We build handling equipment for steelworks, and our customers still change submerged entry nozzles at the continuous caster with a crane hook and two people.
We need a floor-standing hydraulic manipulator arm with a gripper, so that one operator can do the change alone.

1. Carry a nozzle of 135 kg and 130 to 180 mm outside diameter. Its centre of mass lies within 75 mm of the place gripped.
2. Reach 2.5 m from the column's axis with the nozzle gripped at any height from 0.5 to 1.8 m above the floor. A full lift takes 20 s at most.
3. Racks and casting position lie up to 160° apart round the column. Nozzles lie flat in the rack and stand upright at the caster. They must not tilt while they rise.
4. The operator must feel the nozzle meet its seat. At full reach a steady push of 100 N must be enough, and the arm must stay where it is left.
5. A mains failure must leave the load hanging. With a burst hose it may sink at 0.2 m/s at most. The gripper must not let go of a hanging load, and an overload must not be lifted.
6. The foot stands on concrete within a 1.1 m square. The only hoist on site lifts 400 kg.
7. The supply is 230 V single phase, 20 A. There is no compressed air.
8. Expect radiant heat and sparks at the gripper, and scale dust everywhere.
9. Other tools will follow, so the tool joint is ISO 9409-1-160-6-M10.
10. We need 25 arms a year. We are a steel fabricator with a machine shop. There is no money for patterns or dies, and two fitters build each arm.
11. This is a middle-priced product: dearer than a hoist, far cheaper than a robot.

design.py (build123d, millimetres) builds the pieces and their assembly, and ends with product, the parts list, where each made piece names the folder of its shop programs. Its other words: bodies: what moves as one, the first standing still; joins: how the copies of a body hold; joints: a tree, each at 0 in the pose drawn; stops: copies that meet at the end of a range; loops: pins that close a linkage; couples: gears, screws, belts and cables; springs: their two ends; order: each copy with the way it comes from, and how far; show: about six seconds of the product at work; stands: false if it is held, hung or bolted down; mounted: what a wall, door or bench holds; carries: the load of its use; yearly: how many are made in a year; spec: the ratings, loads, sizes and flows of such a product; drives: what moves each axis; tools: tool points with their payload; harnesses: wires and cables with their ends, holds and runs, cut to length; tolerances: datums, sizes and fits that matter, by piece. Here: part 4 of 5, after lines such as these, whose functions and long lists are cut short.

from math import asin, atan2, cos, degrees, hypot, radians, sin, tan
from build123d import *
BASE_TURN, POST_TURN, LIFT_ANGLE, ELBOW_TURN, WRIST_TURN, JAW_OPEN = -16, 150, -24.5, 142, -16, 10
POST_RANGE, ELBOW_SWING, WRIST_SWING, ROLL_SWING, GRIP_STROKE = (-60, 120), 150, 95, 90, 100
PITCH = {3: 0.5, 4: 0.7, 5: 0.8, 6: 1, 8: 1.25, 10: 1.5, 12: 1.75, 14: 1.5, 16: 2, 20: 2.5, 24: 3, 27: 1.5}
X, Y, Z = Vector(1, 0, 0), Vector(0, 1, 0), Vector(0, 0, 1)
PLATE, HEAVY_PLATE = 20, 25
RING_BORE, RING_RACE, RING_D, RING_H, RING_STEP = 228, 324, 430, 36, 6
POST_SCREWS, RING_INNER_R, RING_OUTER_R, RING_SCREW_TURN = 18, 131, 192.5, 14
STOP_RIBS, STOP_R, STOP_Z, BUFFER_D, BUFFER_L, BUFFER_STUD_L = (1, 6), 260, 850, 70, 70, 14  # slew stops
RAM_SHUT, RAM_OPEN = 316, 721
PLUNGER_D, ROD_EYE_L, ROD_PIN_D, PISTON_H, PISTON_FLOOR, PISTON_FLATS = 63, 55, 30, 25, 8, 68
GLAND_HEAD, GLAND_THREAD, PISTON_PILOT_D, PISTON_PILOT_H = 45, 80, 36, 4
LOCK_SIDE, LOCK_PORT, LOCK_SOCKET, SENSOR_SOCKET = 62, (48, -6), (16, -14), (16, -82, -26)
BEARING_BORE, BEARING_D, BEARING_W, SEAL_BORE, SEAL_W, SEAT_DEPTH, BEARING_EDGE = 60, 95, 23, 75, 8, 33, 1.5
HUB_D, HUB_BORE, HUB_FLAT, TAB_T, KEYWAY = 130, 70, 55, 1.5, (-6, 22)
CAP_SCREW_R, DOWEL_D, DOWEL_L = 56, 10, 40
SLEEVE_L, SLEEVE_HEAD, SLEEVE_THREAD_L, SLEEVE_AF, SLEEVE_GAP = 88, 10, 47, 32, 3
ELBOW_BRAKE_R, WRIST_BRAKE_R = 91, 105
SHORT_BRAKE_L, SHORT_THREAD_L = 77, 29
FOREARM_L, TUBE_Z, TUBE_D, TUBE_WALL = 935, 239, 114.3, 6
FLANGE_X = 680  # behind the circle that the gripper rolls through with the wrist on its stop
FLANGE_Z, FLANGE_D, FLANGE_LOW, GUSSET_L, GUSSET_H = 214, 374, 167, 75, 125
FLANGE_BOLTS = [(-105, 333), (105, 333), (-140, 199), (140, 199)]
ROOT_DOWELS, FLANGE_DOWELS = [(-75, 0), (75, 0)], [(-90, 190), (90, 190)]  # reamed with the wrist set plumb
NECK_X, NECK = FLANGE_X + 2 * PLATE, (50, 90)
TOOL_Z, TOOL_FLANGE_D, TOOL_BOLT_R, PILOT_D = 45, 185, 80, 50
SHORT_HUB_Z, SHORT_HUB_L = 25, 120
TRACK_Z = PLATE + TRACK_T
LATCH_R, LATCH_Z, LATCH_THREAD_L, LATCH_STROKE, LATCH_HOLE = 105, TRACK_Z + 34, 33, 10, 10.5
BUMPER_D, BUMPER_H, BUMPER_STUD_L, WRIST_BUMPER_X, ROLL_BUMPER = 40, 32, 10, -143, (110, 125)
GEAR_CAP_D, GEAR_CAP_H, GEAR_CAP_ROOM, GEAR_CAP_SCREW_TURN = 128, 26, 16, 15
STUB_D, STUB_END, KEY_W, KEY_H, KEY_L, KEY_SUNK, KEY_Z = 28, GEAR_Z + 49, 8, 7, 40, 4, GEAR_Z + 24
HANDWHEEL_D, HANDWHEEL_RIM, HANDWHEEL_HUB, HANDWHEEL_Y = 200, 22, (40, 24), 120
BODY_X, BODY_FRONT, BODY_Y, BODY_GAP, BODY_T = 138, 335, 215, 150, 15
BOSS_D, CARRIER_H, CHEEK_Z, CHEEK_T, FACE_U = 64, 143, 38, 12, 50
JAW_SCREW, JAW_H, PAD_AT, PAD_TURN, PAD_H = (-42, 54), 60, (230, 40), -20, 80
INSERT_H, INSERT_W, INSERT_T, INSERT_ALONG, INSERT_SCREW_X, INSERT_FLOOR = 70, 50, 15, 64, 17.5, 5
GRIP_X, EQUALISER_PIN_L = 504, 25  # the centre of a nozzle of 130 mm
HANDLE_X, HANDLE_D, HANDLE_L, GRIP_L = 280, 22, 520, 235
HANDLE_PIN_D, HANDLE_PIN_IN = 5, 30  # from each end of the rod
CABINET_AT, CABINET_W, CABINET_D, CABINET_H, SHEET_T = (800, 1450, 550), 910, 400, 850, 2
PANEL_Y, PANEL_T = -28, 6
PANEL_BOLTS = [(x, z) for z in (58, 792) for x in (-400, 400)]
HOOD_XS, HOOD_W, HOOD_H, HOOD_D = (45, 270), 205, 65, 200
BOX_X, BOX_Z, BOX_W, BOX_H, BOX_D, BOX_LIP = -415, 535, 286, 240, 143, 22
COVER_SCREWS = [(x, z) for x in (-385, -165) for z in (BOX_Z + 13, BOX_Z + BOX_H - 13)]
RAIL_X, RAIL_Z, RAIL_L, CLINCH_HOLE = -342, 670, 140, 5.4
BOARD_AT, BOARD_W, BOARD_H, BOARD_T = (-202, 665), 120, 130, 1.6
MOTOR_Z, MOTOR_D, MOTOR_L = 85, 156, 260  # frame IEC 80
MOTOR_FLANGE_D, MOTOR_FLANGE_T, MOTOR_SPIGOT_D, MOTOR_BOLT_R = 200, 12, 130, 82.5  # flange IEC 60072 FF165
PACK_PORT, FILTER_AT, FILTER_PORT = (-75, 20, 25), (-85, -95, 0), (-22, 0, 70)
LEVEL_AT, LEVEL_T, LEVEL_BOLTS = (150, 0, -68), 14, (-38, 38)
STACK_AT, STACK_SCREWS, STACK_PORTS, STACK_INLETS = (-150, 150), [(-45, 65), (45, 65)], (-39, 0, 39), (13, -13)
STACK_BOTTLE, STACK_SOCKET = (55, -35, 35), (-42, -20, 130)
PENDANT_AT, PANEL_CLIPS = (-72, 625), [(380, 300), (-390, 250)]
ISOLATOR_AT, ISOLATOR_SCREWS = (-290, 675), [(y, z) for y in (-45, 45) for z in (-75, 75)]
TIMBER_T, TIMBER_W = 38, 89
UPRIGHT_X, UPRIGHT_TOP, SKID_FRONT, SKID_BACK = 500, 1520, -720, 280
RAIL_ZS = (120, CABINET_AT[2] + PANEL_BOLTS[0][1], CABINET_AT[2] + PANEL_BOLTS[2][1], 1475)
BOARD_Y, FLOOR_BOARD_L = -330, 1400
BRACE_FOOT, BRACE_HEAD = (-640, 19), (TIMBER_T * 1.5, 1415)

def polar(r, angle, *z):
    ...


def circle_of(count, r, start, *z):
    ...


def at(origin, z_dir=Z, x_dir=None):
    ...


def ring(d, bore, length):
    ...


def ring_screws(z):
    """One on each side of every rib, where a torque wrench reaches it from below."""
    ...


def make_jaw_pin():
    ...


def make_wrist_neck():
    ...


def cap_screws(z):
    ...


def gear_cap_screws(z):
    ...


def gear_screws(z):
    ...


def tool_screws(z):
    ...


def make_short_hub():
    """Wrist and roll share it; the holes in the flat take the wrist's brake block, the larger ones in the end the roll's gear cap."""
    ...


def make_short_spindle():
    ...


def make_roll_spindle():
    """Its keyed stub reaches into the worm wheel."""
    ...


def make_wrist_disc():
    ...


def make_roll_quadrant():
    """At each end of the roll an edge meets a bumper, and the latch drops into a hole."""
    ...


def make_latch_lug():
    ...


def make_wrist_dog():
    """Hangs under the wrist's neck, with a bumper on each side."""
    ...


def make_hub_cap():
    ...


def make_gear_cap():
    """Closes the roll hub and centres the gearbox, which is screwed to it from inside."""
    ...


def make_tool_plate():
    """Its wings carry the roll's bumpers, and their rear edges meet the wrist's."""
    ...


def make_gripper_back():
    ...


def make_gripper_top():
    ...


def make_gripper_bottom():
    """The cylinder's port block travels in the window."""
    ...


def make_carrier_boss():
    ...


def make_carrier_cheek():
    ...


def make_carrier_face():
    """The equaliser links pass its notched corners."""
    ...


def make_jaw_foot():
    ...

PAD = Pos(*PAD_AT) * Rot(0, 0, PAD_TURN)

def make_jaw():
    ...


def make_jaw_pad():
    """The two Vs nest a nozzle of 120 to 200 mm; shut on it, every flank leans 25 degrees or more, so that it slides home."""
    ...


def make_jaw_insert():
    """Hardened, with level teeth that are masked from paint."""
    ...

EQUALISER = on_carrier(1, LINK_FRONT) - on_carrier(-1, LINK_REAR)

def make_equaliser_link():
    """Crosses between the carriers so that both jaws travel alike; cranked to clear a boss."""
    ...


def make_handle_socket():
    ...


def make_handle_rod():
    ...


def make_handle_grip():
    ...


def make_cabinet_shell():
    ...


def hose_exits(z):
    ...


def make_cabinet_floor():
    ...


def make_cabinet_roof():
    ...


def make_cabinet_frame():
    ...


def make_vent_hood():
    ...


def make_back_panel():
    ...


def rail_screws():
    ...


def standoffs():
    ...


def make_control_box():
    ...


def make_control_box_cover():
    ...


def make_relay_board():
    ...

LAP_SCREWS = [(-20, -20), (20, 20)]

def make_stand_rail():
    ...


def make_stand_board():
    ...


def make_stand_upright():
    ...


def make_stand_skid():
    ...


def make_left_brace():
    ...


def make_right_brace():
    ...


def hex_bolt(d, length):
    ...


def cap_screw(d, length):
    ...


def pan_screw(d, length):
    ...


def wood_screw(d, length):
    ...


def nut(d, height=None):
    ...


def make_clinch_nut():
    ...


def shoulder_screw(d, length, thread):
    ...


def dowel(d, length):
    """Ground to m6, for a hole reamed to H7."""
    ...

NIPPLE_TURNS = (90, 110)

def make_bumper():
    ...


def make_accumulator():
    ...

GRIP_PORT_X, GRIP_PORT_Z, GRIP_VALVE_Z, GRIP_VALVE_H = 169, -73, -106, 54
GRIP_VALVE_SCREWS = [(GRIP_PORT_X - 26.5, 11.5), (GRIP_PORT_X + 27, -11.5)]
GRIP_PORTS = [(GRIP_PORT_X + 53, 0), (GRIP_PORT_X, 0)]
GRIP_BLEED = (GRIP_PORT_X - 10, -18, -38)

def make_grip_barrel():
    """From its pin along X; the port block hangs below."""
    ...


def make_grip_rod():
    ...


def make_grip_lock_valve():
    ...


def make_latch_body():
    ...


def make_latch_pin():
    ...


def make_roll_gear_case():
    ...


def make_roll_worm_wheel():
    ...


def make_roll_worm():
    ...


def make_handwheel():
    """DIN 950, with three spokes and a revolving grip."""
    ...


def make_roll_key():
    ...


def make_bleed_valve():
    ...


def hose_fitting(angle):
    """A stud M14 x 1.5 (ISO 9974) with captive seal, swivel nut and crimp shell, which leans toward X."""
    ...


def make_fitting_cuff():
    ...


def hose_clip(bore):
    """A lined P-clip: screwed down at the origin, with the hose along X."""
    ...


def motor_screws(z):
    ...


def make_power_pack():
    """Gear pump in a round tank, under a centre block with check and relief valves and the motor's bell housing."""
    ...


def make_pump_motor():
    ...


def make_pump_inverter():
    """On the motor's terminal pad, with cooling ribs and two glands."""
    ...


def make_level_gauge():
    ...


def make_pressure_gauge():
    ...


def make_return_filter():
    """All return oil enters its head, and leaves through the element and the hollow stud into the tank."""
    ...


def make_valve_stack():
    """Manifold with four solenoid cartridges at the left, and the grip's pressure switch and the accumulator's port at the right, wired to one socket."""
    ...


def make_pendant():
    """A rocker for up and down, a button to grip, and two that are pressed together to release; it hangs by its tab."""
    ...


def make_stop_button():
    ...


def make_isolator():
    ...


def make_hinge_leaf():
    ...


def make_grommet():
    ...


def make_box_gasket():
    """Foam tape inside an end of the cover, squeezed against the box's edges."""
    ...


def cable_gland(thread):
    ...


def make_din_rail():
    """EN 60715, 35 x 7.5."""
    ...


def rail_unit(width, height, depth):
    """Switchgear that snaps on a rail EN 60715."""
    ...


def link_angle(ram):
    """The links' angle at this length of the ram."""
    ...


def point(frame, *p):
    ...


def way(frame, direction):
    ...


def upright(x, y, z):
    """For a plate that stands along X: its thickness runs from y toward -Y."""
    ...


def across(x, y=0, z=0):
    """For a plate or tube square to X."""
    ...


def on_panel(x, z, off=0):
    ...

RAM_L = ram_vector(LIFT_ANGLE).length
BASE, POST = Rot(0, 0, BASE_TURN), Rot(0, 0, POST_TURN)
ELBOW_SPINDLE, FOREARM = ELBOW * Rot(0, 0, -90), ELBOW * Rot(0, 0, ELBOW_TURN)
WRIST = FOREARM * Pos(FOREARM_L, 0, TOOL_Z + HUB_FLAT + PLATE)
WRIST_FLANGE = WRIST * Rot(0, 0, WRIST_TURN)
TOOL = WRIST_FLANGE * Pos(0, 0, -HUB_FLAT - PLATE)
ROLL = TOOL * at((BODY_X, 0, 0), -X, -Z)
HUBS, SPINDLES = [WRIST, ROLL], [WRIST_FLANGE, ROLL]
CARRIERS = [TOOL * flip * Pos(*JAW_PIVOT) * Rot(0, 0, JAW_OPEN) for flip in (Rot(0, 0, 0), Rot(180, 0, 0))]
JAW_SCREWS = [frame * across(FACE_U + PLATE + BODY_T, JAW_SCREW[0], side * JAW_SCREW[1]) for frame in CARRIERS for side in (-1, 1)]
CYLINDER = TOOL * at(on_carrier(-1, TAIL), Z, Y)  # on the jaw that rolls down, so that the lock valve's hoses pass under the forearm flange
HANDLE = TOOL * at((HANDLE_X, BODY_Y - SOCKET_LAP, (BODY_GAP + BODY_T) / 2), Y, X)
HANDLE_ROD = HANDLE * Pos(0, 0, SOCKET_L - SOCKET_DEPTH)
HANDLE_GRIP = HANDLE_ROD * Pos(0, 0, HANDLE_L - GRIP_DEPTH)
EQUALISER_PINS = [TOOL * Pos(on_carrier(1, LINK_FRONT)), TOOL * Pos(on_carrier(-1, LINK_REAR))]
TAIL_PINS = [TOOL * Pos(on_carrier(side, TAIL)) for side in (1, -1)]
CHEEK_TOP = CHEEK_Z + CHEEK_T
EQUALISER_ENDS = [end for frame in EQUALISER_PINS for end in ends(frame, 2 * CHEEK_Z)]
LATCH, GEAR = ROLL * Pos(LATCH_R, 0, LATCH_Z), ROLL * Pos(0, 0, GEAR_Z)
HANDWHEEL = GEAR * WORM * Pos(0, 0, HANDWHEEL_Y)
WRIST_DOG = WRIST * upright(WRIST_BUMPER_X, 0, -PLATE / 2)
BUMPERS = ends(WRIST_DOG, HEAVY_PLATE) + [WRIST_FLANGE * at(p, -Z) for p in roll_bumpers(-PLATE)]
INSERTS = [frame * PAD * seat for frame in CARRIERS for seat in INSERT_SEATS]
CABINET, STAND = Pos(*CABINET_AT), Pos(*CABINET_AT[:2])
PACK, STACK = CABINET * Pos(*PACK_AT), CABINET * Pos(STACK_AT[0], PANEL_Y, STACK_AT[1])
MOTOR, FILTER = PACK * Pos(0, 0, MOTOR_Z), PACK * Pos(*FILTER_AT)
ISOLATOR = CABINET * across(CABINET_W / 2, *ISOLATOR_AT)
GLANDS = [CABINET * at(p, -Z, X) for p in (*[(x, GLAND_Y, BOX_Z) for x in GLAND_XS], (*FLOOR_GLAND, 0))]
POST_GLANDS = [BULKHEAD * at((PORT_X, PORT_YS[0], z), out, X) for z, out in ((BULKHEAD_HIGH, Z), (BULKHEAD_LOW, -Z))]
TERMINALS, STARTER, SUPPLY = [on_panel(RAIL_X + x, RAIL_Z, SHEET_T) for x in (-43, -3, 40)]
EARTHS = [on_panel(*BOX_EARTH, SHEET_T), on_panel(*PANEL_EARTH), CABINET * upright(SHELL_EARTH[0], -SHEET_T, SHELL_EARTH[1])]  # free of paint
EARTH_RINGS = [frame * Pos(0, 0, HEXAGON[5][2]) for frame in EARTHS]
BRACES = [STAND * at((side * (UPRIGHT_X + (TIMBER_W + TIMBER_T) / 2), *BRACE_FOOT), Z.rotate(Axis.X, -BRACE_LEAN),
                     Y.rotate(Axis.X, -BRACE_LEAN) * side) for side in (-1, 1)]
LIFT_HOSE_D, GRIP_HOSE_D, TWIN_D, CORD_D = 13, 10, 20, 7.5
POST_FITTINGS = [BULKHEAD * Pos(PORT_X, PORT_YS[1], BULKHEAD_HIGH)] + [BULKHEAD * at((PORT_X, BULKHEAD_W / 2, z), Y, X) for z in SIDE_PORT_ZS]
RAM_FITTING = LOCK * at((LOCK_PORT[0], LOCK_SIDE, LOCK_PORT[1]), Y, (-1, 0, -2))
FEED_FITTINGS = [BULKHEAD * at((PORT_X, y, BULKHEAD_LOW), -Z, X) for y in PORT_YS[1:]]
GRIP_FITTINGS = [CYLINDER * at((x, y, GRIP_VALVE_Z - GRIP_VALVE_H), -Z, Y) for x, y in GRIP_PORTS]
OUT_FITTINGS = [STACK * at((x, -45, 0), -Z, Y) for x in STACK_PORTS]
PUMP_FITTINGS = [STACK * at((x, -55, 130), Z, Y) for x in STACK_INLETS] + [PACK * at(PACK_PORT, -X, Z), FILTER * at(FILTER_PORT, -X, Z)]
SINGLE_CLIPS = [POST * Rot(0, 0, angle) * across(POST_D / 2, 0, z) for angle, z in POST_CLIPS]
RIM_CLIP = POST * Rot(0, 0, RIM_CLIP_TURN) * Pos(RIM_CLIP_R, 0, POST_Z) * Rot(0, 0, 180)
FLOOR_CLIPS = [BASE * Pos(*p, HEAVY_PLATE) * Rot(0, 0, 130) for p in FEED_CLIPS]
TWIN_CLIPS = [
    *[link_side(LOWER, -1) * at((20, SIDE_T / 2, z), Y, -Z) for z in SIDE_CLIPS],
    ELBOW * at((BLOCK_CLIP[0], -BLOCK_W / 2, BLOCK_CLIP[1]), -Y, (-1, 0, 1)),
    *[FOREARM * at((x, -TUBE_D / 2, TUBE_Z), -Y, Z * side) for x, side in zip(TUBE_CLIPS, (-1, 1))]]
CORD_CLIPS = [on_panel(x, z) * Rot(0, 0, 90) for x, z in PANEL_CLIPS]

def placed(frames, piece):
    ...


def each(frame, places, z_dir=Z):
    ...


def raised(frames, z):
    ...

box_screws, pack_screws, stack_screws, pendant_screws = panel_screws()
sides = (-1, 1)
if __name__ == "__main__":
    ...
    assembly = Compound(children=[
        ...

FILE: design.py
        *placed([FOREARM * across(NECK_X + 5, y, z) for y, z in FLANGE_BOLTS], hex_bolt(20, 70)),  # Flange bolt
        *placed(each(FOREARM, [(FLANGE_X, y, z) for y, z in FLANGE_BOLTS], -X), nut(20)),  # Flange nut
        FOREARM * across(NECK_X, 0, FLANGE_LOW + NECK[1] / 2) * make_wrist_neck(),  # Wrist neck-1
        *placed([FOREARM * across(HUB_FLAT, y, TUBE_Z + z) for y, z in ROOT_DOWELS]
                + [FOREARM * across(FLANGE_X, y, z) for y, z in FLANGE_DOWELS], dowel(DOWEL_D, DOWEL_L)),  # Forearm dowel
        WRIST_DOG * Pos(0, 0, -HEAVY_PLATE / 2) * make_wrist_dog(),  # Wrist dog-1
        *placed(BUMPERS, make_bumper()),  # Bumper

        *placed(raised(HUBS, SHORT_HUB_Z), make_short_hub()),  # Short hub
        WRIST * Pos(0, 0, SHORT_HUB_Z + SHORT_HUB_L) * make_hub_cap(),  # Hub cap-1
        *placed(each(WRIST, cap_screws(SHORT_HUB_Z + SHORT_HUB_L + 12)), cap_screw(6, 20)),  # Hub cap screw
        WRIST_FLANGE * make_short_spindle(),  # Short spindle-1
        ROLL * make_roll_spindle(),  # Roll spindle-1
        ROLL * at((STUB_D / 2 - KEY_SUNK, 0, KEY_Z), X, Z) * make_roll_key(),  # Roll key-1
        GEAR * Pos(0, 0, -GEAR_CAP_H) * make_gear_cap(),  # Gear cap-1
        *placed(each(GEAR, gear_cap_screws(0)), cap_screw(8, 40)),  # Gear cap screw
        GEAR * make_roll_gear_case(),  # Roll gear case-1
        GEAR * make_roll_worm_wheel(),  # Roll worm wheel-1
        GEAR * make_roll_worm(),  # Roll worm-1
        *placed(each(GEAR, gear_screws(GEAR_CAP_ROOM - GEAR_CAP_H), -Z), cap_screw(8, 20)),  # Gear screw
        HANDWHEEL * make_handwheel(),  # Handwheel-1
        HANDWHEEL * at((0, -HANDWHEEL_HUB[0] / 2, 0), Y) * ring(HANDLE_PIN_D, 3, 40),  # Handwheel pin-1
        WRIST_FLANGE * Pos(0, 0, PLATE) * make_wrist_disc(),  # Wrist disc-1
        WRIST_FLANGE * Pos(0, 0, -PLATE) * make_tool_plate(),  # Tool plate-1
        ROLL * Pos(0, 0, PLATE) * make_roll_quadrant(),  # Roll quadrant-1
        LATCH * Pos(-LATCH_R, 0, -PLATE) * make_latch_lug(),  # Latch lug-1
        LATCH * make_latch_body(),  # Latch body-1
        LATCH * make_latch_pin(),  # Latch pin-1
        *placed([s for f in SPINDLES for s in each(f, tool_screws(TRACK_Z))], cap_screw(10, 50)),  # Tool screw
        *placed([f * Pos(TOOL_BOLT_R, 0, -10) for f in SPINDLES], dowel(DOWEL_D, DOWEL_L)),  # Tool dowel

        ROLL * Pos(0, 0, -PLATE) * make_gripper_back(),  # Gripper back-1
        TOOL * Pos(0, 0, BODY_GAP / 2) * make_gripper_top(),  # Gripper top-1
        TOOL * Pos(0, 0, -BODY_GAP / 2 - BODY_T) * make_gripper_bottom(),  # Gripper bottom-1
        *placed(CARRIERS, make_jaw_pin()),  # Jaw pin
        *placed(CARRIERS, make_carrier_boss()),  # Carrier boss
        *placed([c * Pos(0, 0, z) for c in CARRIERS for z in (CHEEK_Z, -CHEEK_TOP)], make_carrier_cheek()),  # Carrier cheek
        *placed([c * across(FACE_U) for c in CARRIERS], make_carrier_face()),  # Carrier face

        *placed([c * across(FACE_U + PLATE) for c in CARRIERS], make_jaw_foot()),  # Jaw foot
        *placed(raised(CARRIERS, -JAW_H / 2), make_jaw()),  # Jaw
        *placed([c * PAD for c in CARRIERS], make_jaw_pad()),  # Jaw pad
        *placed(INSERTS, make_jaw_insert()),  # Jaw insert
        *placed([seat * Pos(s * INSERT_SCREW_X, 0, INSERT_FLOOR) for seat in INSERTS for s in sides], cap_screw(8, 20)),  # Insert screw
        *placed(JAW_SCREWS, ring(25.4, 17, 3)),  # Jaw lock washer
        *placed(raised(JAW_SCREWS, 3), cap_screw(16, 35)),  # Jaw screw
        *placed([EQUALISER_PINS[1] * at((0, 0, z), Z, EQUALISER) for z in (CHEEK_TOP + 0.5, -0.5 - CHEEK_TOP - CHEEK_T)], make_equaliser_link()),  # Equaliser link
        *placed(raised(EQUALISER_ENDS, EQUALISER_PIN_L), shoulder_screw(12, EQUALISER_PIN_L, 10)),  # Equaliser screw
        *placed([end * Rot(180, 0, 0) for end in EQUALISER_ENDS], nut(10)),  # Equaliser nut
        CYLINDER * make_grip_barrel(),  # Grip barrel-1
        CYLINDER * make_grip_rod(),  # Grip rod-1
        *placed(raised(TAIL_PINS, CHEEK_TOP), shoulder_screw(20, 2 * CHEEK_TOP, 16)),  # Cylinder screw
        *placed([p * at((0, 0, -CHEEK_TOP), -Z) for p in TAIL_PINS], nut(16)),  # Cylinder nut
        CYLINDER * make_grip_lock_valve(),  # Grip lock valve-1
        *placed(each(CYLINDER, [(x, y, GRIP_VALVE_Z - GRIP_VALVE_H) for x, y in GRIP_VALVE_SCREWS], -Z), cap_screw(8, 100)),  # Grip valve screw
        CYLINDER * at(GRIP_BLEED, -Y, -X) * make_bleed_valve(),  # Bleed valve-1
        HANDLE * make_handle_socket(),  # Handle socket-1
        HANDLE_ROD * make_handle_rod(),  # Handle rod-1
        HANDLE_GRIP * make_handle_grip(),  # Handle grip-1
        *placed(each(HANDLE_ROD, [(-20, 0, z) for z in (HANDLE_PIN_IN, HANDLE_L - HANDLE_PIN_IN)], X), ring(HANDLE_PIN_D, 3, 40)),  # Handle pin

        *placed([STAND * upright(s * UPRIGHT_X, 0, TIMBER_T / 2) for s in sides], make_stand_skid()),  # Stand skid
        *placed([STAND * Pos(s * UPRIGHT_X, BRACE_HEAD[0], 0) for s in sides], make_stand_upright()),  # Stand upright
        *placed([STAND * at((0, TIMBER_T / 2, z), -X, Z) for z in RAIL_ZS], make_stand_rail()),  # Stand rail
        STAND * at((0, BOARD_Y, 1.5 * TIMBER_T), -X, Y) * make_stand_board(),  # Stand board-1
        BRACES[0] * make_left_brace(),  # Left brace-1
        BRACES[1] * make_right_brace(),  # Right brace-1
        *placed(each(STAND, [(s * UPRIGHT_X + x, BRACE_HEAD[0], 0) for s in sides for x, _ in LAP_SCREWS], -Z), wood_screw(5, 70)),  # Skid screw
        *placed(each(STAND, [(s * UPRIGHT_X + x, 0, z + dz) for z in RAIL_ZS for s in sides for x, dz in LAP_SCREWS], -Y), wood_screw(5, 70)),  # Rail screw
        *placed(each(STAND, [(s * UPRIGHT_X + x, BOARD_Y + y, 2 * TIMBER_T) for s in sides for x, y in LAP_SCREWS]), wood_screw(5, 70)),  # Board screw
        *placed([STAND * at((s * (UPRIGHT_X + TIMBER_W / 2 + TIMBER_T), *p), X * s) for s in sides for p in (BRACE_FOOT, BRACE_HEAD)], wood_screw(5, 70)),  # Brace screw

        CABINET * Pos(0, 0, SHEET_T) * make_cabinet_shell(),  # Cabinet shell-1
        CABINET * make_cabinet_floor(),  # Cabinet floor-1
        CABINET * Pos(0, 0, CABINET_H - SHEET_T) * make_cabinet_roof(),  # Cabinet roof-1
        CABINET * upright(0, SHEET_T - CABINET_D, CABINET_H / 2) * make_cabinet_frame(),  # Cabinet frame-1
        *placed([CABINET * across(x - HOOD_W / 2, HOOD_D / 2 - 260, CABINET_H) for x in HOOD_XS], make_vent_hood()),  # Vent hood
        CABINET * Pos(-CABINET_W / 2, -CABINET_D, 45) * make_hinge_leaf(),  # Hinge leaf-1
        *placed(each(CABINET, hose_exits(0)), make_grommet()),  # Grommet
        on_panel(0, 0, -PANEL_T) * make_back_panel(),  # Back panel-1
        *placed([CABINET * upright(x, -SHEET_T, z) for x, z in PANEL_BOLTS], ring(22, 11, -PANEL_Y - PANEL_T - SHEET_T)),  # Panel spacer
        *placed([on_panel(x, z) for x, z in PANEL_BOLTS], hex_bolt(10, 80)),  # Panel bolt
        *placed(each(CABINET, [(x, TIMBER_T, z) for x, z in PANEL_BOLTS], Y), ring(30, 10.5, 2.5)),  # Panel washer
        *placed(each(CABINET, [(x, TIMBER_T + 2.5, z) for x, z in PANEL_BOLTS], Y), nut(10)),  # Panel nut
        PACK * make_power_pack(),  # Power pack-1
        *placed([on_panel(x, z, 6) for x, z in pack_screws], cap_screw(6, 12)),  # Pack screw
        MOTOR * make_pump_motor(),  # Pump motor-1
        MOTOR * make_pump_inverter(),  # Pump inverter-1
        PACK * at(LEVEL_AT, X, Z) * make_level_gauge(),  # Level gauge-1
        *placed(each(PACK * Pos(LEVEL_AT), [(LEVEL_T, 0, z) for z in LEVEL_BOLTS], X), hex_bolt(10, 25)),  # Banjo bolt
        *placed(each(MOTOR, motor_screws(MOTOR_FLANGE_T)), hex_bolt(10, 25)),  # Motor screw
        PACK * at((-35, -75, 28), -Y) * make_pressure_gauge(),  # Pressure gauge-1
        FILTER * make_return_filter(),  # Return filter-1
        STACK * make_valve_stack(),  # Valve stack-1
        STACK * across(*STACK_BOTTLE) * make_accumulator(),  # Grip accumulator-1
        *placed([on_panel(x, z, 70) for x, z in stack_screws], cap_screw(6, 80)),  # Stack screw
        on_panel(*PENDANT_AT) * make_pendant(),  # Pendant-1
        on_panel(*PENDANT_AT) * Pos(0, -58, 52) * make_stop_button(),  # Emergency stop button-1
        *placed([on_panel(x, z, 40) for x, z in pendant_screws], shoulder_screw(8, 40, 6)),  # Pendant screw
        ISOLATOR * make_isolator(),  # Isolator-1
        *placed(each(ISOLATOR, [(*p, -SHEET_T) for p in ISOLATOR_SCREWS], -Z), cap_screw(6, 12)),  # Isolator screw
        CABINET * across(BOX_X, PANEL_Y, BOX_Z) * make_control_box(),  # Control box-1
        *placed([on_panel(x, z, SHEET_T) for x, z in box_screws], cap_screw(6, 12)),  # Box screw
        CABINET * Pos(BOX_X, PANEL_Y, BOX_Z) * make_control_box_cover(),  # Control box cover-1
        *placed([CABINET * across(BOX_X + x, PANEL_Y, BOX_Z) for x in (-SHEET_T, BOX_W)], make_box_gasket()),  # Box gasket
        *placed([on_panel(x, z, BOX_D + SHEET_T) for x, z in COVER_SCREWS], pan_screw(4, 8)),  # Cover screw
        *placed([on_panel(x, z, off) * Rot(180, 0, 0) for places, off in ((COVER_SCREWS, BOX_D - SHEET_T), (rail_screws(), 0)) for x, z in places],
                make_clinch_nut()),  # Clinch nut
        *placed(GLANDS, cable_gland(16)),  # Cable gland
        *placed(POST_GLANDS, cable_gland(14)),  # Bulkhead gland
        *placed([g * at((0, 0, -SHEET_T), -Z) for g in GLANDS], nut(16, 5)),  # Gland nut
        on_panel(RAIL_X, RAIL_Z, SHEET_T) * make_din_rail(),  # DIN rail-1
        *placed([on_panel(x, z, SHEET_T + 1) for x, z in rail_screws()], pan_screw(4, 8)),  # DIN rail screw
        TERMINALS * rail_unit(28, 60, 60),  # Terminal block-1
        STARTER * rail_unit(45, 100, 95),  # Motor starter-1
        SUPPLY * rail_unit(36, 90, 100),  # Power supply-1
        *placed([frame * at((0, 0, -t), -Z) for frame, t in zip(EARTHS, (PANEL_T + SHEET_T, PANEL_T, SHEET_T))], pan_screw(5, 20)),  # Earth stud
        *placed(EARTHS + raised(EARTH_RINGS, 1), nut(5)),  # Earth nut
        *placed([on_panel(x, z) for x, z in standoffs()], ring(4.2, 3, 10)),  # Standoff
        on_panel(*BOARD_AT, 10) * make_relay_board(),  # Relay board-1
        *placed([on_panel(x, z, 10 + BOARD_T) for x, z in standoffs()], pan_screw(3, 6)),  # Relay board screw

        *placed(POST_FITTINGS + GRIP_FITTINGS + OUT_FITTINGS + PUMP_FITTINGS, hose_fitting(0)),  # Straight fitting
        *placed(FEED_FITTINGS + [RAM_FITTING], hose_fitting(45)),  # Angled fitting
        *placed(GRIP_FITTINGS, make_fitting_cuff()),  # Fitting cuff
        *placed(SINGLE_CLIPS[1:] + FLOOR_CLIPS + [RIM_CLIP], hose_clip(LIFT_HOSE_D)),  # Single hose clip
        *placed(TWIN_CLIPS, hose_clip(TWIN_D)),  # Twin hose clip
        *placed(raised(SINGLE_CLIPS + TWIN_CLIPS + FLOOR_CLIPS + [RIM_CLIP], 2), hex_bolt(6, 10)),  # Clip screw
        *placed(CORD_CLIPS + SINGLE_CLIPS[:1], hose_clip(CORD_D)),  # Cord clip
        *placed(raised(CORD_CLIPS, 2), cap_screw(6, 12)),  # Cord clip screw
    ])


# ---------------------------------------------------------------- product: pieces

ORANGE, ZINC, BLACK, GREY = "#f04a12 paint", "zinc steel", "blackened steel", "grey plastic"
S355 = "structural steel S355"
PUMP_DRIVE = ("three-phase induction motor 1500 W, 2850 rpm, IEC 80 B5, with coupling and built-on inverter: "
              "230 V single-phase input with PFC, set point 0 to 10 V")
ROLL_GEAR = "self-locking worm gearbox 62:1, 250 N m, flange ISO 5211 F07, keyed bore 28, long input shaft"


def made(material, finish, names):
    return {name: {"folder": name.lower().replace(" ", "_"), "material": material, "finish": finish} for name in names.split(", ")}


def bought(what, names, finish=ZINC, **more):
    return {name: {"bought": what, "finish": finish, **more} for name in names.split(", ")}


def threads(places, along, d, depth, male=False, pitch=None):
    return [{"male": male, "d": d, "pitch": pitch or PITCH[d], "from": Vector(p), "to": Vector(p) + along * depth} for p in places]


def stud(d, depth, pitch=None):
    return threads([(0, 0, 0)], -Z, d, depth, True, pitch)


pieces = {
    **made(S355, "#807e86 paint", "Floor plate"),
    **made(S355, ORANGE, "Drum foot, Drum tube, Drum web, Drum bar, Drum top, Pedestal plate, Pedestal tube, Pedestal rib, Pedestal flange, Ring seat"),
    **made(S355, ORANGE, "Post flange, Post tube, Lower band, Upper band, Post lug, Rear pad, Post lid, Post head, Brake bracket, Brake block"),
    **made(S355, ORANGE, "Lower link bottom, Lower link top, Link doubler, Upper link skin, Hose side, Monitor side, Link side, Link eye, Fork liner, Slot liner"),
    **made(S355, ORANGE, "Link end, Link tang, Trunnion bracket, Ram barrel, Barrel cap, Trunnion block, Rod clevis, Elbow block, Brake disc"),
    **made(S355, ORANGE, "Elbow hub, Brake flange, Hub pad, Tie plate, Forearm root, Forearm tube, Tie bar, Forearm tie, Forearm strut"),
    **made(S355, ORANGE, "Forearm flange, Flange gusset, Wrist neck, Short hub, Hub cap, Tool plate, Gripper back, Gripper top, Gripper bottom"),
    **made(S355, ORANGE, "Carrier boss, Carrier cheek, Carrier face, Jaw foot, Jaw, Jaw pad, Handle socket, Wrist disc, Roll quadrant"),
    **made(S355, ORANGE, "Stop horn, Stop block, Elbow stop, Elbow dog, Wrist dog, Latch lug, Gear cap"),
    **made(S355, ZINC, "Head lid, Head spacer"),
    **made(S355, BLACK, "Equaliser link"),
    **made("free-cutting steel 11SMnPb30", ZINC, "Brake sleeve, Large cap, Small cap"),
    **made("steel C45", BLACK, "Spindle cap, Seal ring, Port tube"),
    **made("alloy steel 42CrMo4", ORANGE, "Trunnion pin, Short spindle, Roll spindle, Jaw insert"),
    **made("alloy steel 42CrMo4", BLACK, "Elbow spindle"),
    **made("hardened shaft steel", "steel", "Link pin, Elbow pin, Jaw pin, Rod pin"),
    **made("hardened shaft steel", "chrome", "Ram plunger"),
    **made("phosphor bronze", "phosphor bronze", "Long bush, Short bush"),
    **made("cast iron", ORANGE, "Ram gland"),
    **made("cast iron", "cast iron", "Guide piston"),
    **made("phenolic laminate", "#6b4a2b plastic", "Brake puck"),
    **made("spring steel", BLACK, "Brake spring"),
    **made("aluminium 6061-T6", "aluminium", "Bulkhead block"),
    **made("alloy steel 42CrMo4", ZINC, "Handle rod"),
    **made("acetal (POM)", "white plastic", "Handle grip"),
    **made("steel DC01", ORANGE, "Cabinet shell, Cabinet floor, Cabinet roof, Cabinet frame, Vent hood, Control box, Control box cover"),
    **made("mild steel S235", "#a9adb6 paint", "Back panel"),
    **made("pine", "pine", "Stand skid, Stand upright, Stand rail, Stand board, Left brace, Right brace"),
    **made("FR4", "green plastic", "Relay board"),

    **bought("ISO4017 M24x80", "Pedestal bolt"),
    **bought("ISO4017 M20x45", "Foot bolt"),
    **bought("ISO4017 M20x50 with thread lock", "Tie bolt"),
    **bought("ISO4017 M20x70 with thread lock", "Flange bolt"),
    **bought("ISO4017 M16x30 with thread lock", "Large cap bolt, Small cap bolt"),
    **bought("ISO4017 M16x40 with thread lock", "Root bolt"),
    **bought("ISO4017 M12x35 10.9 with thread lock", "Clevis bolt"),
    **bought("ISO4017 M12x120", "Head bolt"),
    **bought("ISO4017 M10x80", "Panel bolt"),
    **bought("ISO4017 M6x10", "Clip screw"),
    **bought("ISO4017 M10x25 with thread lock", "Motor screw"),
    **bought("ISO4762 M16x80", "Ring screw", ORANGE),
    **bought("ISO4762 M16x45 with thread lock", "Post screw, Stop block screw"),
    **bought("ISO4762 M16x30 with thread lock", "Spindle screw", BLACK),
    **bought("ISO4762 M16x35 with thread lock", "Piston screw, Jaw screw", BLACK),
    **bought("ISO4762 M10x50 with thread lock", "Tool screw"),
    **bought("ISO10642 M8x25 with thread lock", "Disc screw"),
    **bought("ISO4762 M8x25 with thread lock", "Trunnion screw"),
    **bought("ISO4762 M8x40 with thread lock", "Gear cap screw"),
    **bought("ISO4762 M8x20 with thread lock", "Insert screw, Gear screw", ORANGE),
    **bought("ISO4762 M8x70", "Brake block screw", BLACK),
    **bought("ISO4762 M8x80", "Lift valve screw, Bulkhead screw"),
    **bought("ISO4762 M8x100", "Grip valve screw"),
    **bought("ISO4762 M6x12", "Pack screw, Isolator screw, Box screw, Cord clip screw"),
    **bought("ISO4762 M6x12 with thread lock", "Monitor screw"),
    **bought("ISO4762 M6x20", "Hub cap screw"),
    **bought("ISO4762 M6x80", "Stack screw"),
    **bought("ISO7045 M5x20", "Earth stud", "brass"),
    **bought("ISO7045 M4x8", "Cover screw, DIN rail screw"),
    **bought("ISO7045 M3x6", "Relay board screw"),
    **bought("ISO4026 M20x60", "Long brake screw"),
    **bought("ISO4026 M20x35", "Short brake screw"),
    **bought("ISO4026 M10x16 with thread lock", "Pin set screw", BLACK),
    **bought("ISO4026 M16x25", "Levelling screw"),
    **bought("WOOD 5x70", "Skid screw, Rail screw, Board screw, Brace screw"),
    **bought("ISO4032 M24", "Pedestal nut"),
    **bought("ISO4032 M20", "Flange nut"),
    **bought("ISO4032 M16 with thread lock", "Cylinder nut"),
    **bought("ISO4032 M10 with thread lock", "Equaliser nut"),
    **bought("ISO4032 M10", "Panel nut"),
    **bought("CLINCH M4", "Clinch nut"),
    **bought("ISO4032 M5", "Earth nut", "brass"),
    **bought("ISO4035 M20", "Jam nut"),
    **bought("ISO7089 M20", "Foot washer"),
    **bought("ORING 69x3.5", "Gland O-ring", "black rubber", material="rubber FKM"),
    **bought("ORING 9.5x1.5", "Barrel port O-ring", "black rubber", material="rubber FKM"),
    **bought("ORING 13.5x1.5", "Block port O-ring", "black rubber", material="rubber FKM"),
    **bought("ORING 24x2.5", "Valve face O-ring", "black rubber", material="rubber FKM"),
    **bought("STANDOFF M3x10", "Standoff"),
    **bought("hardened dowel ISO 8734 10 x 40 with retaining compound", "Disc dowel, Forearm dowel, Tool dowel", "steel", material="steel"),
    **bought("hardened dowel ISO 8734 16 x 100 with retaining compound", "Cross dowel", "steel", material="steel"),
    **bought("hardened dowel ISO 8734 20 x 40 with retaining compound", "Clevis dowel", "steel", material="steel"),
    **bought("spring pin ISO 8752 5 x 40", "Handle pin, Handwheel pin", BLACK, material="spring steel"),
    **bought("parallel key DIN 6885 A 8 x 7 x 40", "Roll key", "steel", material="steel"),
    **bought("shim rings DIN 988 40 x 50, packed to suit from 1.3 to 3.3", "Shim pack", "steel", material="steel"),
    **bought(ROLL_GEAR, "Roll gear case", ORANGE, material="cast iron", grams=2600, threads=threads(gear_screws(0), Z, 8, 13)),
    **bought(ROLL_GEAR, "Roll worm wheel", "phosphor bronze", material="phosphor bronze", grams=800),
    **bought(ROLL_GEAR, "Roll worm", "steel", material="steel", grams=470),
    **bought("spoked handwheel DIN 950, 200 mm, bore 16, with revolving grip", "Handwheel", ORANGE, material="aluminium", grams=800),
    **bought("taper plug DIN 906 M14 x 1.5 with thread sealant", "Bleed plug", material="steel", threads=stud(14, 10)),
    **bought("disc spring pack DIN 2093 A16 on a guide sleeve, 13 sets of 3, free 39.65, 2400 N at 37", "Disc spring pack", BLACK, material="spring steel"),
    **bought("sprung indexing plunger M20, pin 10, with rest position", "Latch body", BLACK, material="steel", threads=stud(20, LATCH_THREAD_L)),
    **bought("sprung indexing plunger M20, pin 10, with rest position", "Latch pin", BLACK, material="steel"),
    **bought("heavy washer 25 x 60 x 6", "Pedestal washer", material="steel"),
    **bought("heavy washer 21 x 56 x 5", "Tie washer, Flange washer", material="steel"),
    **bought("wedge locking washer 17 x 25.4 x 3", "Jaw lock washer", BLACK, material="steel"),
    **bought("large washer ISO 7093 10.5 x 30 x 2.5", "Panel washer", material="steel"),
    **bought("steel spacer 11 x 22 x 20", "Panel spacer", material="steel"),
    **bought("concrete screw anchor 16 x 150", "Anchor", material="steel", threads=stud(16, HEAVY_PLATE, -8)),
    **bought("shoulder screw ISO 7379 12 x 25, M10", "Equaliser screw", BLACK, material="steel",
             threads=threads([(0, 0, -EQUALISER_PIN_L)], -Z, 10, 16, True)),
    **bought("shoulder screw ISO 7379 8 x 40, M6", "Pendant screw", BLACK, material="steel", threads=threads([(0, 0, -40)], -Z, 6, 12, True)),
    **bought("shoulder screw ISO 7379 20 x 100, M16", "Cylinder screw", BLACK, material="steel", threads=threads([(0, 0, -2 * CHEEK_TOP)], -Z, 16, 22, True)),
    **bought("grease nipple DIN 71412 M8", "Grease nipple", material="steel", threads=stud(8, 6)),

    **bought("sealed four-point ball slewing bearing 228 x 430 x 42, tilting moment 48 kN m", "Slewing inner ring", ORANGE, material="steel", grams=10500,
             threads=threads(ring_screws(0), Z, 16, RING_H)),
    **bought("sealed four-point ball slewing bearing 228 x 430 x 42, tilting moment 48 kN m", "Slewing outer ring", ORANGE, material="steel", grams=16000,
             threads=threads(circle_of(POST_SCREWS, RING_OUTER_R, 0, RING_H + RING_STEP), -Z, 16, RING_H)
             + [t for a in NIPPLE_TURNS for t in threads([polar(RING_D / 2, a, RING_STEP + RING_H / 2)], -Vector(polar(1, a)), 8, 10)]),
    **bought("tapered roller bearing 32012 X, 60 x 95 x 23", "Bearing cone", "steel", material="steel", grams=410),
    **bought("tapered roller bearing 32012 X, 60 x 95 x 23", "Bearing cup", "steel", material="steel", grams=180),
    **bought("radial lip seal 75 x 95 x 8", "Lip seal", "black rubber", material="rubber FKM", grams=40),
    **bought("slotted lock nut KM12, M60 x 2", "Lock nut", material="steel", threads=threads([(0, 0, 0)], Z, BEARING_BORE, 11, pitch=2)),
    **bought("tab washer MB12", "Tab washer", material="steel"),
    **bought("rod wiper 63 x 71 x 6", "Wiper", "black rubber", material="rubber FKM"),
    **bought("U-cup rod seal 63 x 73 x 10", "Rod seal", "black rubber", material="rubber FKM"),
    **bought("scarf-cut PTFE back-up ring ISO 3601-4, 69.4 x 75 x 1.4", "Gland back-up ring", "white plastic", material="PTFE", flexible=True),
    **bought("split guide tape 9.7 x 1.5", "Guide band", "#6b4a2b plastic", material="PTFE", flexible=True),
    **bought("sewn bellows of rubber-coated aramid 0.6, 56 to 590 long, with breather, 63 and 85 mm cuffs, band clamp on the smaller", "Ram boot",
             "#3a3b40 rubber", material="rubber CR", grams=280),
    **bought("worm-drive hose clip 70-90", "Boot clip", "stainless steel", material="stainless steel", flexible=True),
    **bought("self-lubricating rod eye 30 mm, stud M24 with thread lock", "Rod eye", ORANGE, material="steel",
             threads=threads([(0, 0, ROD_EYE_L)], Z, 24, 34, True)),
    **bought("flanged load-holding poppet valve 210 bar: solenoid 24 V 10 W, hand override, flow limiter 7 L/min, "
             "pressure transducer on the ram's side, wired through two M12 sockets", "Lift lock valve", ORANGE, material="steel", grams=3700,
             threads=threads([(LOCK_PORT[0], LOCK_SIDE, LOCK_PORT[1])], -Y, 14, 14) + threads([(LOCK_PORT[0], 0, -42)], Z, 14, 14)),
    **bought("load monitor for lifts 24 V 1.5 W, IP67: built-in angle sensor, pressure input, taught load curves, 3 switching outputs, lead with M12 plug",
             "Load monitor", ORANGE, material="aluminium", grams=300),
    **bought("piston accumulator 0.1 L, 210 bar", "Accumulator", ORANGE, material="steel", grams=1100, threads=stud(14, 11)),
    **bought("piston accumulator 0.1 L, 210 bar, charged to 70 bar", "Grip accumulator", "black paint", material="steel", grams=1100, threads=stud(14, 11)),
    **bought("double-acting hydraulic cylinder, bore 50, rod 25, stroke 100, 160 bar", "Grip barrel", "black paint", material="steel", grams=3200,
             threads=threads([(x, y, GRIP_PORT_Z) for x, y in GRIP_VALVE_SCREWS], Z, 8, 16) + threads([GRIP_BLEED], Y, 10, 10)),
    **bought("double-acting hydraulic cylinder, bore 50, rod 25, stroke 100, 160 bar", "Grip rod", "chrome", material="steel", grams=1500),
    **bought("flanged twin pilot-operated check valve, 210 bar, with thermal reliefs at 130 bar", "Grip lock valve", "aluminium", material="aluminium", grams=1400,
             threads=threads([(x, y, GRIP_VALVE_Z - GRIP_VALVE_H) for x, y in GRIP_PORTS], Z, 14, 14)),
    **bought("angled bleed valve M10", "Bleed valve", "brass", material="brass", threads=stud(10, 8)),
    **bought("straight hose fitting M14 x 1.5", "Straight fitting", material="steel", threads=stud(14, 11)),
    **bought("45 degree hose fitting M14 x 1.5", "Angled fitting", material="steel", threads=stud(14, 11)),
    **bought("silicone fire sleeve cuff 16 x 44", "Fitting cuff", "#e8632c rubber", material="silicone"),
    **bought("lined steel P-clip 13", "Single hose clip", material="steel"),
    **bought("lined steel P-clip 20", "Twin hose clip", material="steel"),
    **bought("lined steel P-clip 8", "Cord clip", material="steel"),
    **bought("cellular polyurethane crane buffer 70 x 70, 250 J, stud M12 with thread lock", "Stop buffer", "#d8501c rubber", material="TPU", grams=250,
             threads=stud(12, BUFFER_STUD_L)),
    **bought("polyurethane buffer sleeve 29 x 70 x 50, 90 Shore A", "Elbow buffer", "#d8501c rubber", material="TPU"),
    **bought("steel-faced rubber bumper 40 x 32, 70 Shore A, stud M10 with thread lock", "Bumper", "black rubber", material="rubber NBR", grams=100,
             threads=stud(10, BUMPER_STUD_L)),
    **bought("weld-on continuous hinge leaf 760", "Hinge leaf", ORANGE, material="mild steel S235"),
    **bought("split grommet 16 x 26", "Grommet", "black rubber", material="rubber NBR"),

    **bought("hydraulic power pack: gear pump 2 cm3, 5.5 L/min, tank 15 L, check and relief valve 100 bar, bell housing for IEC 80 B5", "Power pack",
             "black paint", material="steel", grams=26000,
             threads=threads(motor_screws(MOTOR_Z), -Z, 10, MOTOR_FLANGE_T + 2) + threads([PACK_PORT], X, 14, 14)
             + threads([(-35, -75, 28)], Y, 14, 14) + threads([FILTER_AT], -Z, 14, 14)
             + threads([Vector(LEVEL_AT) + Z * z for z in LEVEL_BOLTS], -X, 10, 14)),
    **bought("oil level gauge with face seals, 76 mm centres", "Level gauge", "aluminium", material="aluminium", grams=80),
    **bought("banjo bolt M10 x 25 with bonded seal", "Banjo bolt", material="steel", threads=stud(10, 25)),
    **bought(PUMP_DRIVE, "Pump motor", "stainless steel", material="steel", grams=16000),
    **bought(PUMP_DRIVE, "Pump inverter", "black paint", material="aluminium", grams=2400),
    **bought("pressure gauge 160 bar", "Pressure gauge", "stainless steel", material="steel", grams=160, threads=stud(14, 11)),
    **bought("tank-top return filter 10 micron, 15 L/min, with bypass, side inlet and adjustable stud", "Return filter", "white paint",
             material="steel", grams=300, threads=stud(14, 11) + threads([FILTER_PORT], X, 14, 14)),
    **bought("valve manifold: 3 on-off solenoids and a proportional lowering valve (0 to 10 V, hand override), each 24 V 10 W, "
             "pilot-operated check on the close line, grip pressure switch", "Valve stack", "aluminium", material="aluminium", grams=3800,
             threads=threads([(x, -45, 0) for x in STACK_PORTS], Z, 14, 14) + threads([(x, -55, 130) for x in STACK_INLETS], -Z, 14, 14)
             + threads([STACK_BOTTLE], -X, 14, 14)),
    **bought("pendant 24 V with 3 push buttons and a proportional rocker, 0 to 10 V with direction contacts", "Pendant", "#d8c020 plastic",
             material="PP", grams=450, threads=threads([(0, -58, 52)], -Z, 22, 20, pitch=1)),
    **bought("latching emergency stop button 22 mm, 24 V 6 A", "Emergency stop button", "red plastic", material="PA6", grams=60, threads=stud(22, 18, 1)),
    **bought("enclosed isolator switch 230 V 20 A with 12 A fuses", "Isolator", ORANGE, material="steel", grams=1800,
             threads=threads([(*p, 0) for p in ISOLATOR_SCREWS], Z, 6, 14)),
    **bought("cable gland M16 x 1.5 for 5 to 8 mm", "Cable gland", "black plastic", material="PA6", threads=stud(16, 8, 1.5)),
    **bought("cable gland M14 x 1.5 for 5 to 8 mm", "Bulkhead gland", "chrome", material="brass", threads=stud(14, 8)),
    **bought("self-adhesive closed-cell foam tape 10 x 3", "Box gasket", "black rubber", material="EPDM foam"),
    **bought("gland lock nut M16 x 1.5", "Gland nut", "black plastic", material="PA6", threads=threads([(0, 0, 0)], Z, 16, 5, pitch=1.5)),
    **bought("mounting rail EN 60715 35 x 7.5", "DIN rail", material="steel"),
    **bought("rail terminal block L, N, PE, 230 V 24 A", "Terminal block", GREY, material="PA6 V0", grams=70),
    **bought("contactor 230 V 18 A with overload relay, coil 24 V 3 W", "Motor starter", GREY, material="PA6 V0", grams=520),
    **bought("rail power supply 230 V to 24 V 90 W", "Power supply", GREY, material="PC V0", grams=300),
}
pieces["Brake sleeve"]["threads"] = threads([(0, 0, SLEEVE_L - 22)], Z, 27, 18, True) + threads([(0, 0, SLEEVE_L + SLEEVE_HEAD)], -Z, 20, SLEEVE_THREAD_L)
pieces["Brake block"]["threads"] = threads([(0, 0, SHORT_BRAKE_L)], -Z, 20, SHORT_THREAD_L)
pieces["Latch lug"]["threads"] = threads([(LATCH_R, 0, 0)], Z, 20, PLATE)
pieces["Brake bracket"]["threads"] = threads([(0, 0, 0)], Z, 27, PLATE)
pieces["Brake flange"]["threads"] = threads([(-ELBOW_BRAKE_R, 0, 0)], Z, 27, PLATE)
pieces["Ram gland"]["threads"] = threads([(0, 0, GLAND_HEAD + 5)], Z, GLAND_THREAD, 21, True, 2)  # set with thread lock
pieces["Ram barrel"]["threads"] = threads([(0, 0, 0)], Z, GLAND_THREAD, 27, pitch=2)

# ---------------------------------------------------------------- product: bodies and joins


def copies(text):
    """ "Jaw, Bush 1-3, Pin 2" gives Jaw-1, Bush-1, Bush-2, Bush-3 and Pin-2."""
    names = []
    for item in text.split(", "):
        name, _, numbers = item.rpartition(" ") if item[-1].isdigit() else (item, "", "1")
        first, _, last = numbers.partition("-")
        names += [f"{name}-{k}" for k in range(int(first), int(last or first) + 1)] if name[0] != "@" else [name]
    return names


def join(how, these, those):
    return [[a, b, how] for a in copies(these) for b in copies(those)]


def pairs(how, these, those):
    return [[a, b, how] for a, b in zip(copies(these), copies(those), strict=True)]


def jaw_body(k):
    two = f"{2 * k - 1}-{2 * k}"
    return copies(f"Carrier boss {k}, Carrier cheek {two}, Carrier face {k}, Jaw foot {k}, Jaw {k}, Jaw pad {k}, Jaw lock washer {two}, Jaw screw {two}, "
                  f"Long bush {2 * k + 3}-{2 * k + 4}, Equaliser screw {two}, Equaliser nut {two}, Cylinder screw {k}, Cylinder nut {k}, "
                  f"Grease nipple {k + 10}, Jaw insert {two}, Insert screw {4 * k - 3}-{4 * k}")


bodies = {
    "base": copies("Floor plate"),  # also takes the cabinet, whose stand stands free on the floor
    "post": copies("Post flange, Slewing outer ring, Grease nipple 1-6, Post screw 1-18, Post tube, Lower band, Upper band, Post lug 1-4, "
                   "Stop block, Stop block screw 1-2, Stop buffer 1-2, "
                   "Rear pad, Post lid, Post head, Head spacer, Head lid, Head bolt, Brake bracket, Bulkhead block, Bulkhead screw 1-2, Brake sleeve, Brake puck, "
                   "Disc spring pack, Long brake screw, Jam nut, Long bush 1-4, Straight fitting 1-3, Angled fitting 1-3, Bulkhead gland 1-2, "
                   "Single hose clip, Single hose clip 6, Cord clip 3, Clip screw 1-2, Clip screw 13"),
    "lower link": copies("Lower link bottom, Lower link top, Link doubler, Hose side, Link side, Link eye 1-2, Fork liner, Link end, Link tang, Short bush 1-2, "
                         "Link pin, Large cap 1-2, Large cap bolt 1-2, Pin set screw 1-2, Pin set screw 5, Rod clevis, Rod pin, Clevis bolt 1-4, "
                         "Clevis dowel, Small cap 9-10, Small cap bolt 9-10, Twin hose clip 1-3, Clip screw 3-5, Grease nipple 7"),
    "upper link": copies("Upper link skin 1-2, Monitor side, Link side 2, Link eye 3-4, Fork liner 2, Slot liner 1-2, Link end 2, Link tang 2, Trunnion bracket 1-2, "
                         "Short bush 3-4, Link pin 2, Large cap 3-4, Large cap bolt 3-4, Pin set screw 3-4, Trunnion pin 1-2, Trunnion screw 1-8, "
                         "Grease nipple 8-10, Shim pack 1-2, Load monitor, Monitor screw 1-4"),
    "ram barrel": copies("Ram barrel, Barrel cap, Trunnion block, Short bush 5-6, Ram gland, Wiper, Rod seal, Guide band 1-2, Gland O-ring, Ram boot, Boot clip, "
                         "Lift lock valve, Lift valve screw 1-4, Accumulator, Angled fitting 4, Bleed plug, Port tube, Barrel port O-ring, "
                         "Block port O-ring, Valve face O-ring, Gland back-up ring"),
    "ram plunger": copies("Ram plunger, Guide piston, Piston screw, Rod eye"),
    "elbow upright": copies("Elbow block 1-2, Elbow spindle, Spindle cap, Spindle screw, Brake disc, Disc screw 1-2, Seal ring, Bearing cone 1-2, Tab washer, "
                            "Lock nut, Elbow pin 1-2, Small cap 1-4, Small cap bolt 1-4, Large cap 5, Large cap bolt 5, Cross dowel 1-2, "
                            "Twin hose clip 4, Clip screw 6, Disc dowel 1-2, Elbow stop, Elbow buffer"),
    "forearm": copies("Elbow hub, Brake flange, Hub pad, Tie plate, Bearing cup 1-4, Lip seal 1-3, Elbow dog, Brake sleeve 2, Brake puck 2-3, "
                      "Brake spring, Disc spring pack 2, Long brake screw 2, Short brake screw, Jam nut 2-3, Brake block, Brake block screw 1-2, "
                      "Forearm root, Root bolt 1-4, Forearm dowel 1-4, Wrist dog, Bumper 1-2, "
                      "Forearm tube, Tie bar, Tie washer 1-2, Tie bolt 1-2, Forearm tie, Forearm strut, Forearm flange 1-2, Flange gusset 1-3, "
                      "Flange washer 1-4, Flange bolt 1-4, Flange nut 1-4, Wrist neck, Short hub, Hub cap, Hub cap screw 1-4, Twin hose clip 5-6, Clip screw 7-8"),
    "wrist": copies("Short spindle, Wrist disc, Bearing cone 3-4, Tab washer 2, Lock nut 2, Tool plate, Tool screw 1-6, Tool dowel, Short hub 2, Gear cap, "
                    "Gear cap screw 1-4, Roll gear case, Gear screw 1-4, Bearing cup 5-6, Lip seal 4, Bumper 3-4, Latch lug, Latch body"),
    "handwheel": copies("Roll worm, Handwheel, Handwheel pin"),
    "latch pin": copies("Latch pin"),
    "gripper": copies("Gripper back, Gripper top, Gripper bottom, Roll spindle, Roll quadrant, Bearing cone 5-6, Tab washer 3, Lock nut 3, "
                      "Tool screw 7-12, Tool dowel 2, Jaw pin 1-2, Small cap 5-8, Small cap bolt 5-8, Shim pack 3-6, Roll key, Roll worm wheel, "
                      "Handle socket, Handle rod, Handle grip, Handle pin 1-2"),
    "left jaw": jaw_body(1),
    "right jaw": jaw_body(2),
    "upper equaliser": copies("Equaliser link"),
    "lower equaliser": copies("Equaliser link 2"),
    "grip barrel": copies("Grip barrel, Grip lock valve, Grip valve screw 1-2, Bleed valve, Straight fitting 4-5, Fitting cuff 1-2"),
    "grip rod": copies("Grip rod"),
}

joins = [  # all welds are MAG fillet or bevelled butt welds
    *join("weld", "Drum bar 1-8", "Drum top"),
    *join("weld", "Drum foot", "Drum tube, Drum bar 1-8"),
    *join("weld", "Drum web 1-8", "Drum foot, Drum tube, Drum top"),
    *pairs("weld", "Drum web 1-8", "Drum bar 1-8"),
    *join("weld", "Pedestal tube, Pedestal rib 1-8", "Pedestal plate, Pedestal flange"),
    *join("weld", "Pedestal rib 1-8", "Pedestal tube"),
    *join("weld", "Ring seat", "Pedestal flange"),
    *join("weld", "Post tube", "Post flange, Lower band, Upper band, Post lid"),
    *join("weld", "Post lug 1-2", "Lower band"),
    *join("weld", "Post lug 3-4, Rear pad", "Upper band"),
    *pairs("weld", "Post head, Brake bracket", "Post lid, Post flange"),
    *join("weld", "Lower link bottom, Lower link top", "Hose side, Link side, Link eye 1-2, Fork liner, Link end"),
    *join("weld", "Upper link skin 1-2", "Monitor side, Link side 2, Link eye 3-4, Fork liner 2, Slot liner 1-2, Link end 2"),
    *pairs("weld", "Hose side, Link side, Monitor side, Link side 2", "Link eye 1-4"),
    *join("weld", "Link eye 1-2", "Fork liner"),
    *join("weld", "Link eye 3-4", "Fork liner 2"),
    *join("weld", "Hose side, Link side, Link tang", "Link end"),
    *join("weld", "Monitor side, Link side 2, Link tang 2", "Link end 2"),
    *join("weld", "Link doubler", "Lower link bottom"),
    *join("weld", "Trunnion bracket 1-2", "Upper link skin"),
    *join("weld", "Barrel cap, Trunnion block", "Ram barrel"),
    *join("weld", "Brake flange, Hub pad, Tie plate, Elbow dog", "Elbow hub"),
    *join("weld", "Elbow stop", "Brake disc"),
    *join("weld", "Forearm tube", "Forearm root, Forearm flange, Forearm strut, Flange gusset 1-2"),
    *join("weld", "Forearm tie", "Tie bar, Forearm flange, Forearm strut"),
    *join("weld", "Flange gusset 1-2", "Forearm flange"),
    *join("weld", "Wrist neck", "Forearm flange 2, Flange gusset 3, Short hub"),
    *pairs("weld", "Flange gusset 3, Tool plate, Latch lug, Handle socket", "Forearm flange 2, Short hub 2, Short hub 2, Gripper top"),
    *join("weld", "Wrist dog", "Wrist neck"),
    *join("weld", "Gripper top, Gripper bottom", "Gripper back"),
    *join("weld", "Carrier cheek 1-2", "Carrier boss, Carrier face"),
    *join("weld", "Carrier cheek 3-4", "Carrier boss 2, Carrier face 2"),
    *pairs("weld", "Jaw 1-2, Jaw 1-2", "Jaw foot 1-2, Jaw pad 1-2"),
    *join("weld", "Cabinet floor, Cabinet roof", "Cabinet shell, Cabinet frame"),
    *join("weld", "Cabinet frame", "Cabinet shell, Hinge leaf"),
    *join("weld", "Vent hood 1-2", "Cabinet roof"),
    *pairs("weld", "Stop horn 1-2", ", ".join(f"Pedestal rib {k + 1}" for k in STOP_RIBS)),

    *join("weld", "Stop horn 1-2", "Pedestal flange"),
    *join("press", "Elbow buffer", "Elbow stop"),
    *pairs("press", "Long bush 1-8", "Post lug 1-4, Carrier boss, Carrier boss 1-2, Carrier boss 2"),
    *pairs("press", "Short bush 1-6", "Link tang, Link tang 1-2, Link tang 2, Trunnion block, Trunnion block"),
    *pairs("press", "Bearing cup 1-6", "Elbow hub, Elbow hub, Short hub, Short hub 1-2, Short hub 2"),
    *pairs("press", "Lip seal 1-4", "Elbow hub, Elbow hub, Short hub 1-2"),
    *pairs("press", "Tool dowel 1-2, Tool dowel 1-2", "Short spindle, Roll spindle, Wrist disc, Roll quadrant"),
    *pairs("press", "Roll key, Handwheel pin", "Roll spindle, Roll worm"),
    *pairs("press", "Cross dowel 1-2, Cross dowel 1-2", "Elbow block 1-2, Elbow spindle, Elbow spindle"),
    *join("press", "Clevis dowel", "Rod clevis, Lower link bottom, Link doubler"),
    *join("press", "Forearm dowel 1-2", "Hub pad, Forearm root"),
    *join("press", "Forearm dowel 3-4", "Forearm flange 1-2"),
    *join("press", "Disc dowel 1-2", "Elbow block, Brake disc"),
    *join("press", "Handle pin 1-2", "Handle rod"),
    *join("press", "Standoff 1-4, Clinch nut 1-6", "Control box"),
    *join("glue", "Box gasket 1-2", "Control box cover"),
    *join("rests", "Pendant", "Pendant screw"),
    *join("snap", "Terminal block, Motor starter, Power supply", "DIN rail"),
    *join("press", "Ram boot, Rod seal", "Ram gland"),
    *join("clamp", "Boot clip", "Ram boot"),
    *pairs("press", "Fitting cuff 1-2", "Straight fitting 4-5"),
]

# ---------------------------------------------------------------- product: joints

LIFT_AXIS = way(POST, -Y)
LIFT_SWING = link_angle(RAM_OPEN) - link_angle(RAM_SHUT)  # a lift of 1,625 mm
RAM_RANGE = [RAM_SHUT - RAM_L, RAM_OPEN - RAM_L]
ELBOW_RANGE = [-ELBOW_SWING - ELBOW_TURN, ELBOW_SWING - ELBOW_TURN]
WRIST_RANGE = [-WRIST_SWING - WRIST_TURN, WRIST_SWING - WRIST_TURN]


def hinge(name, on, moves, frame, axis, **more):
    return {"name": name, "type": "hinge", "on": on, "moves": moves, "at": point(frame), "axis": axis, **more}
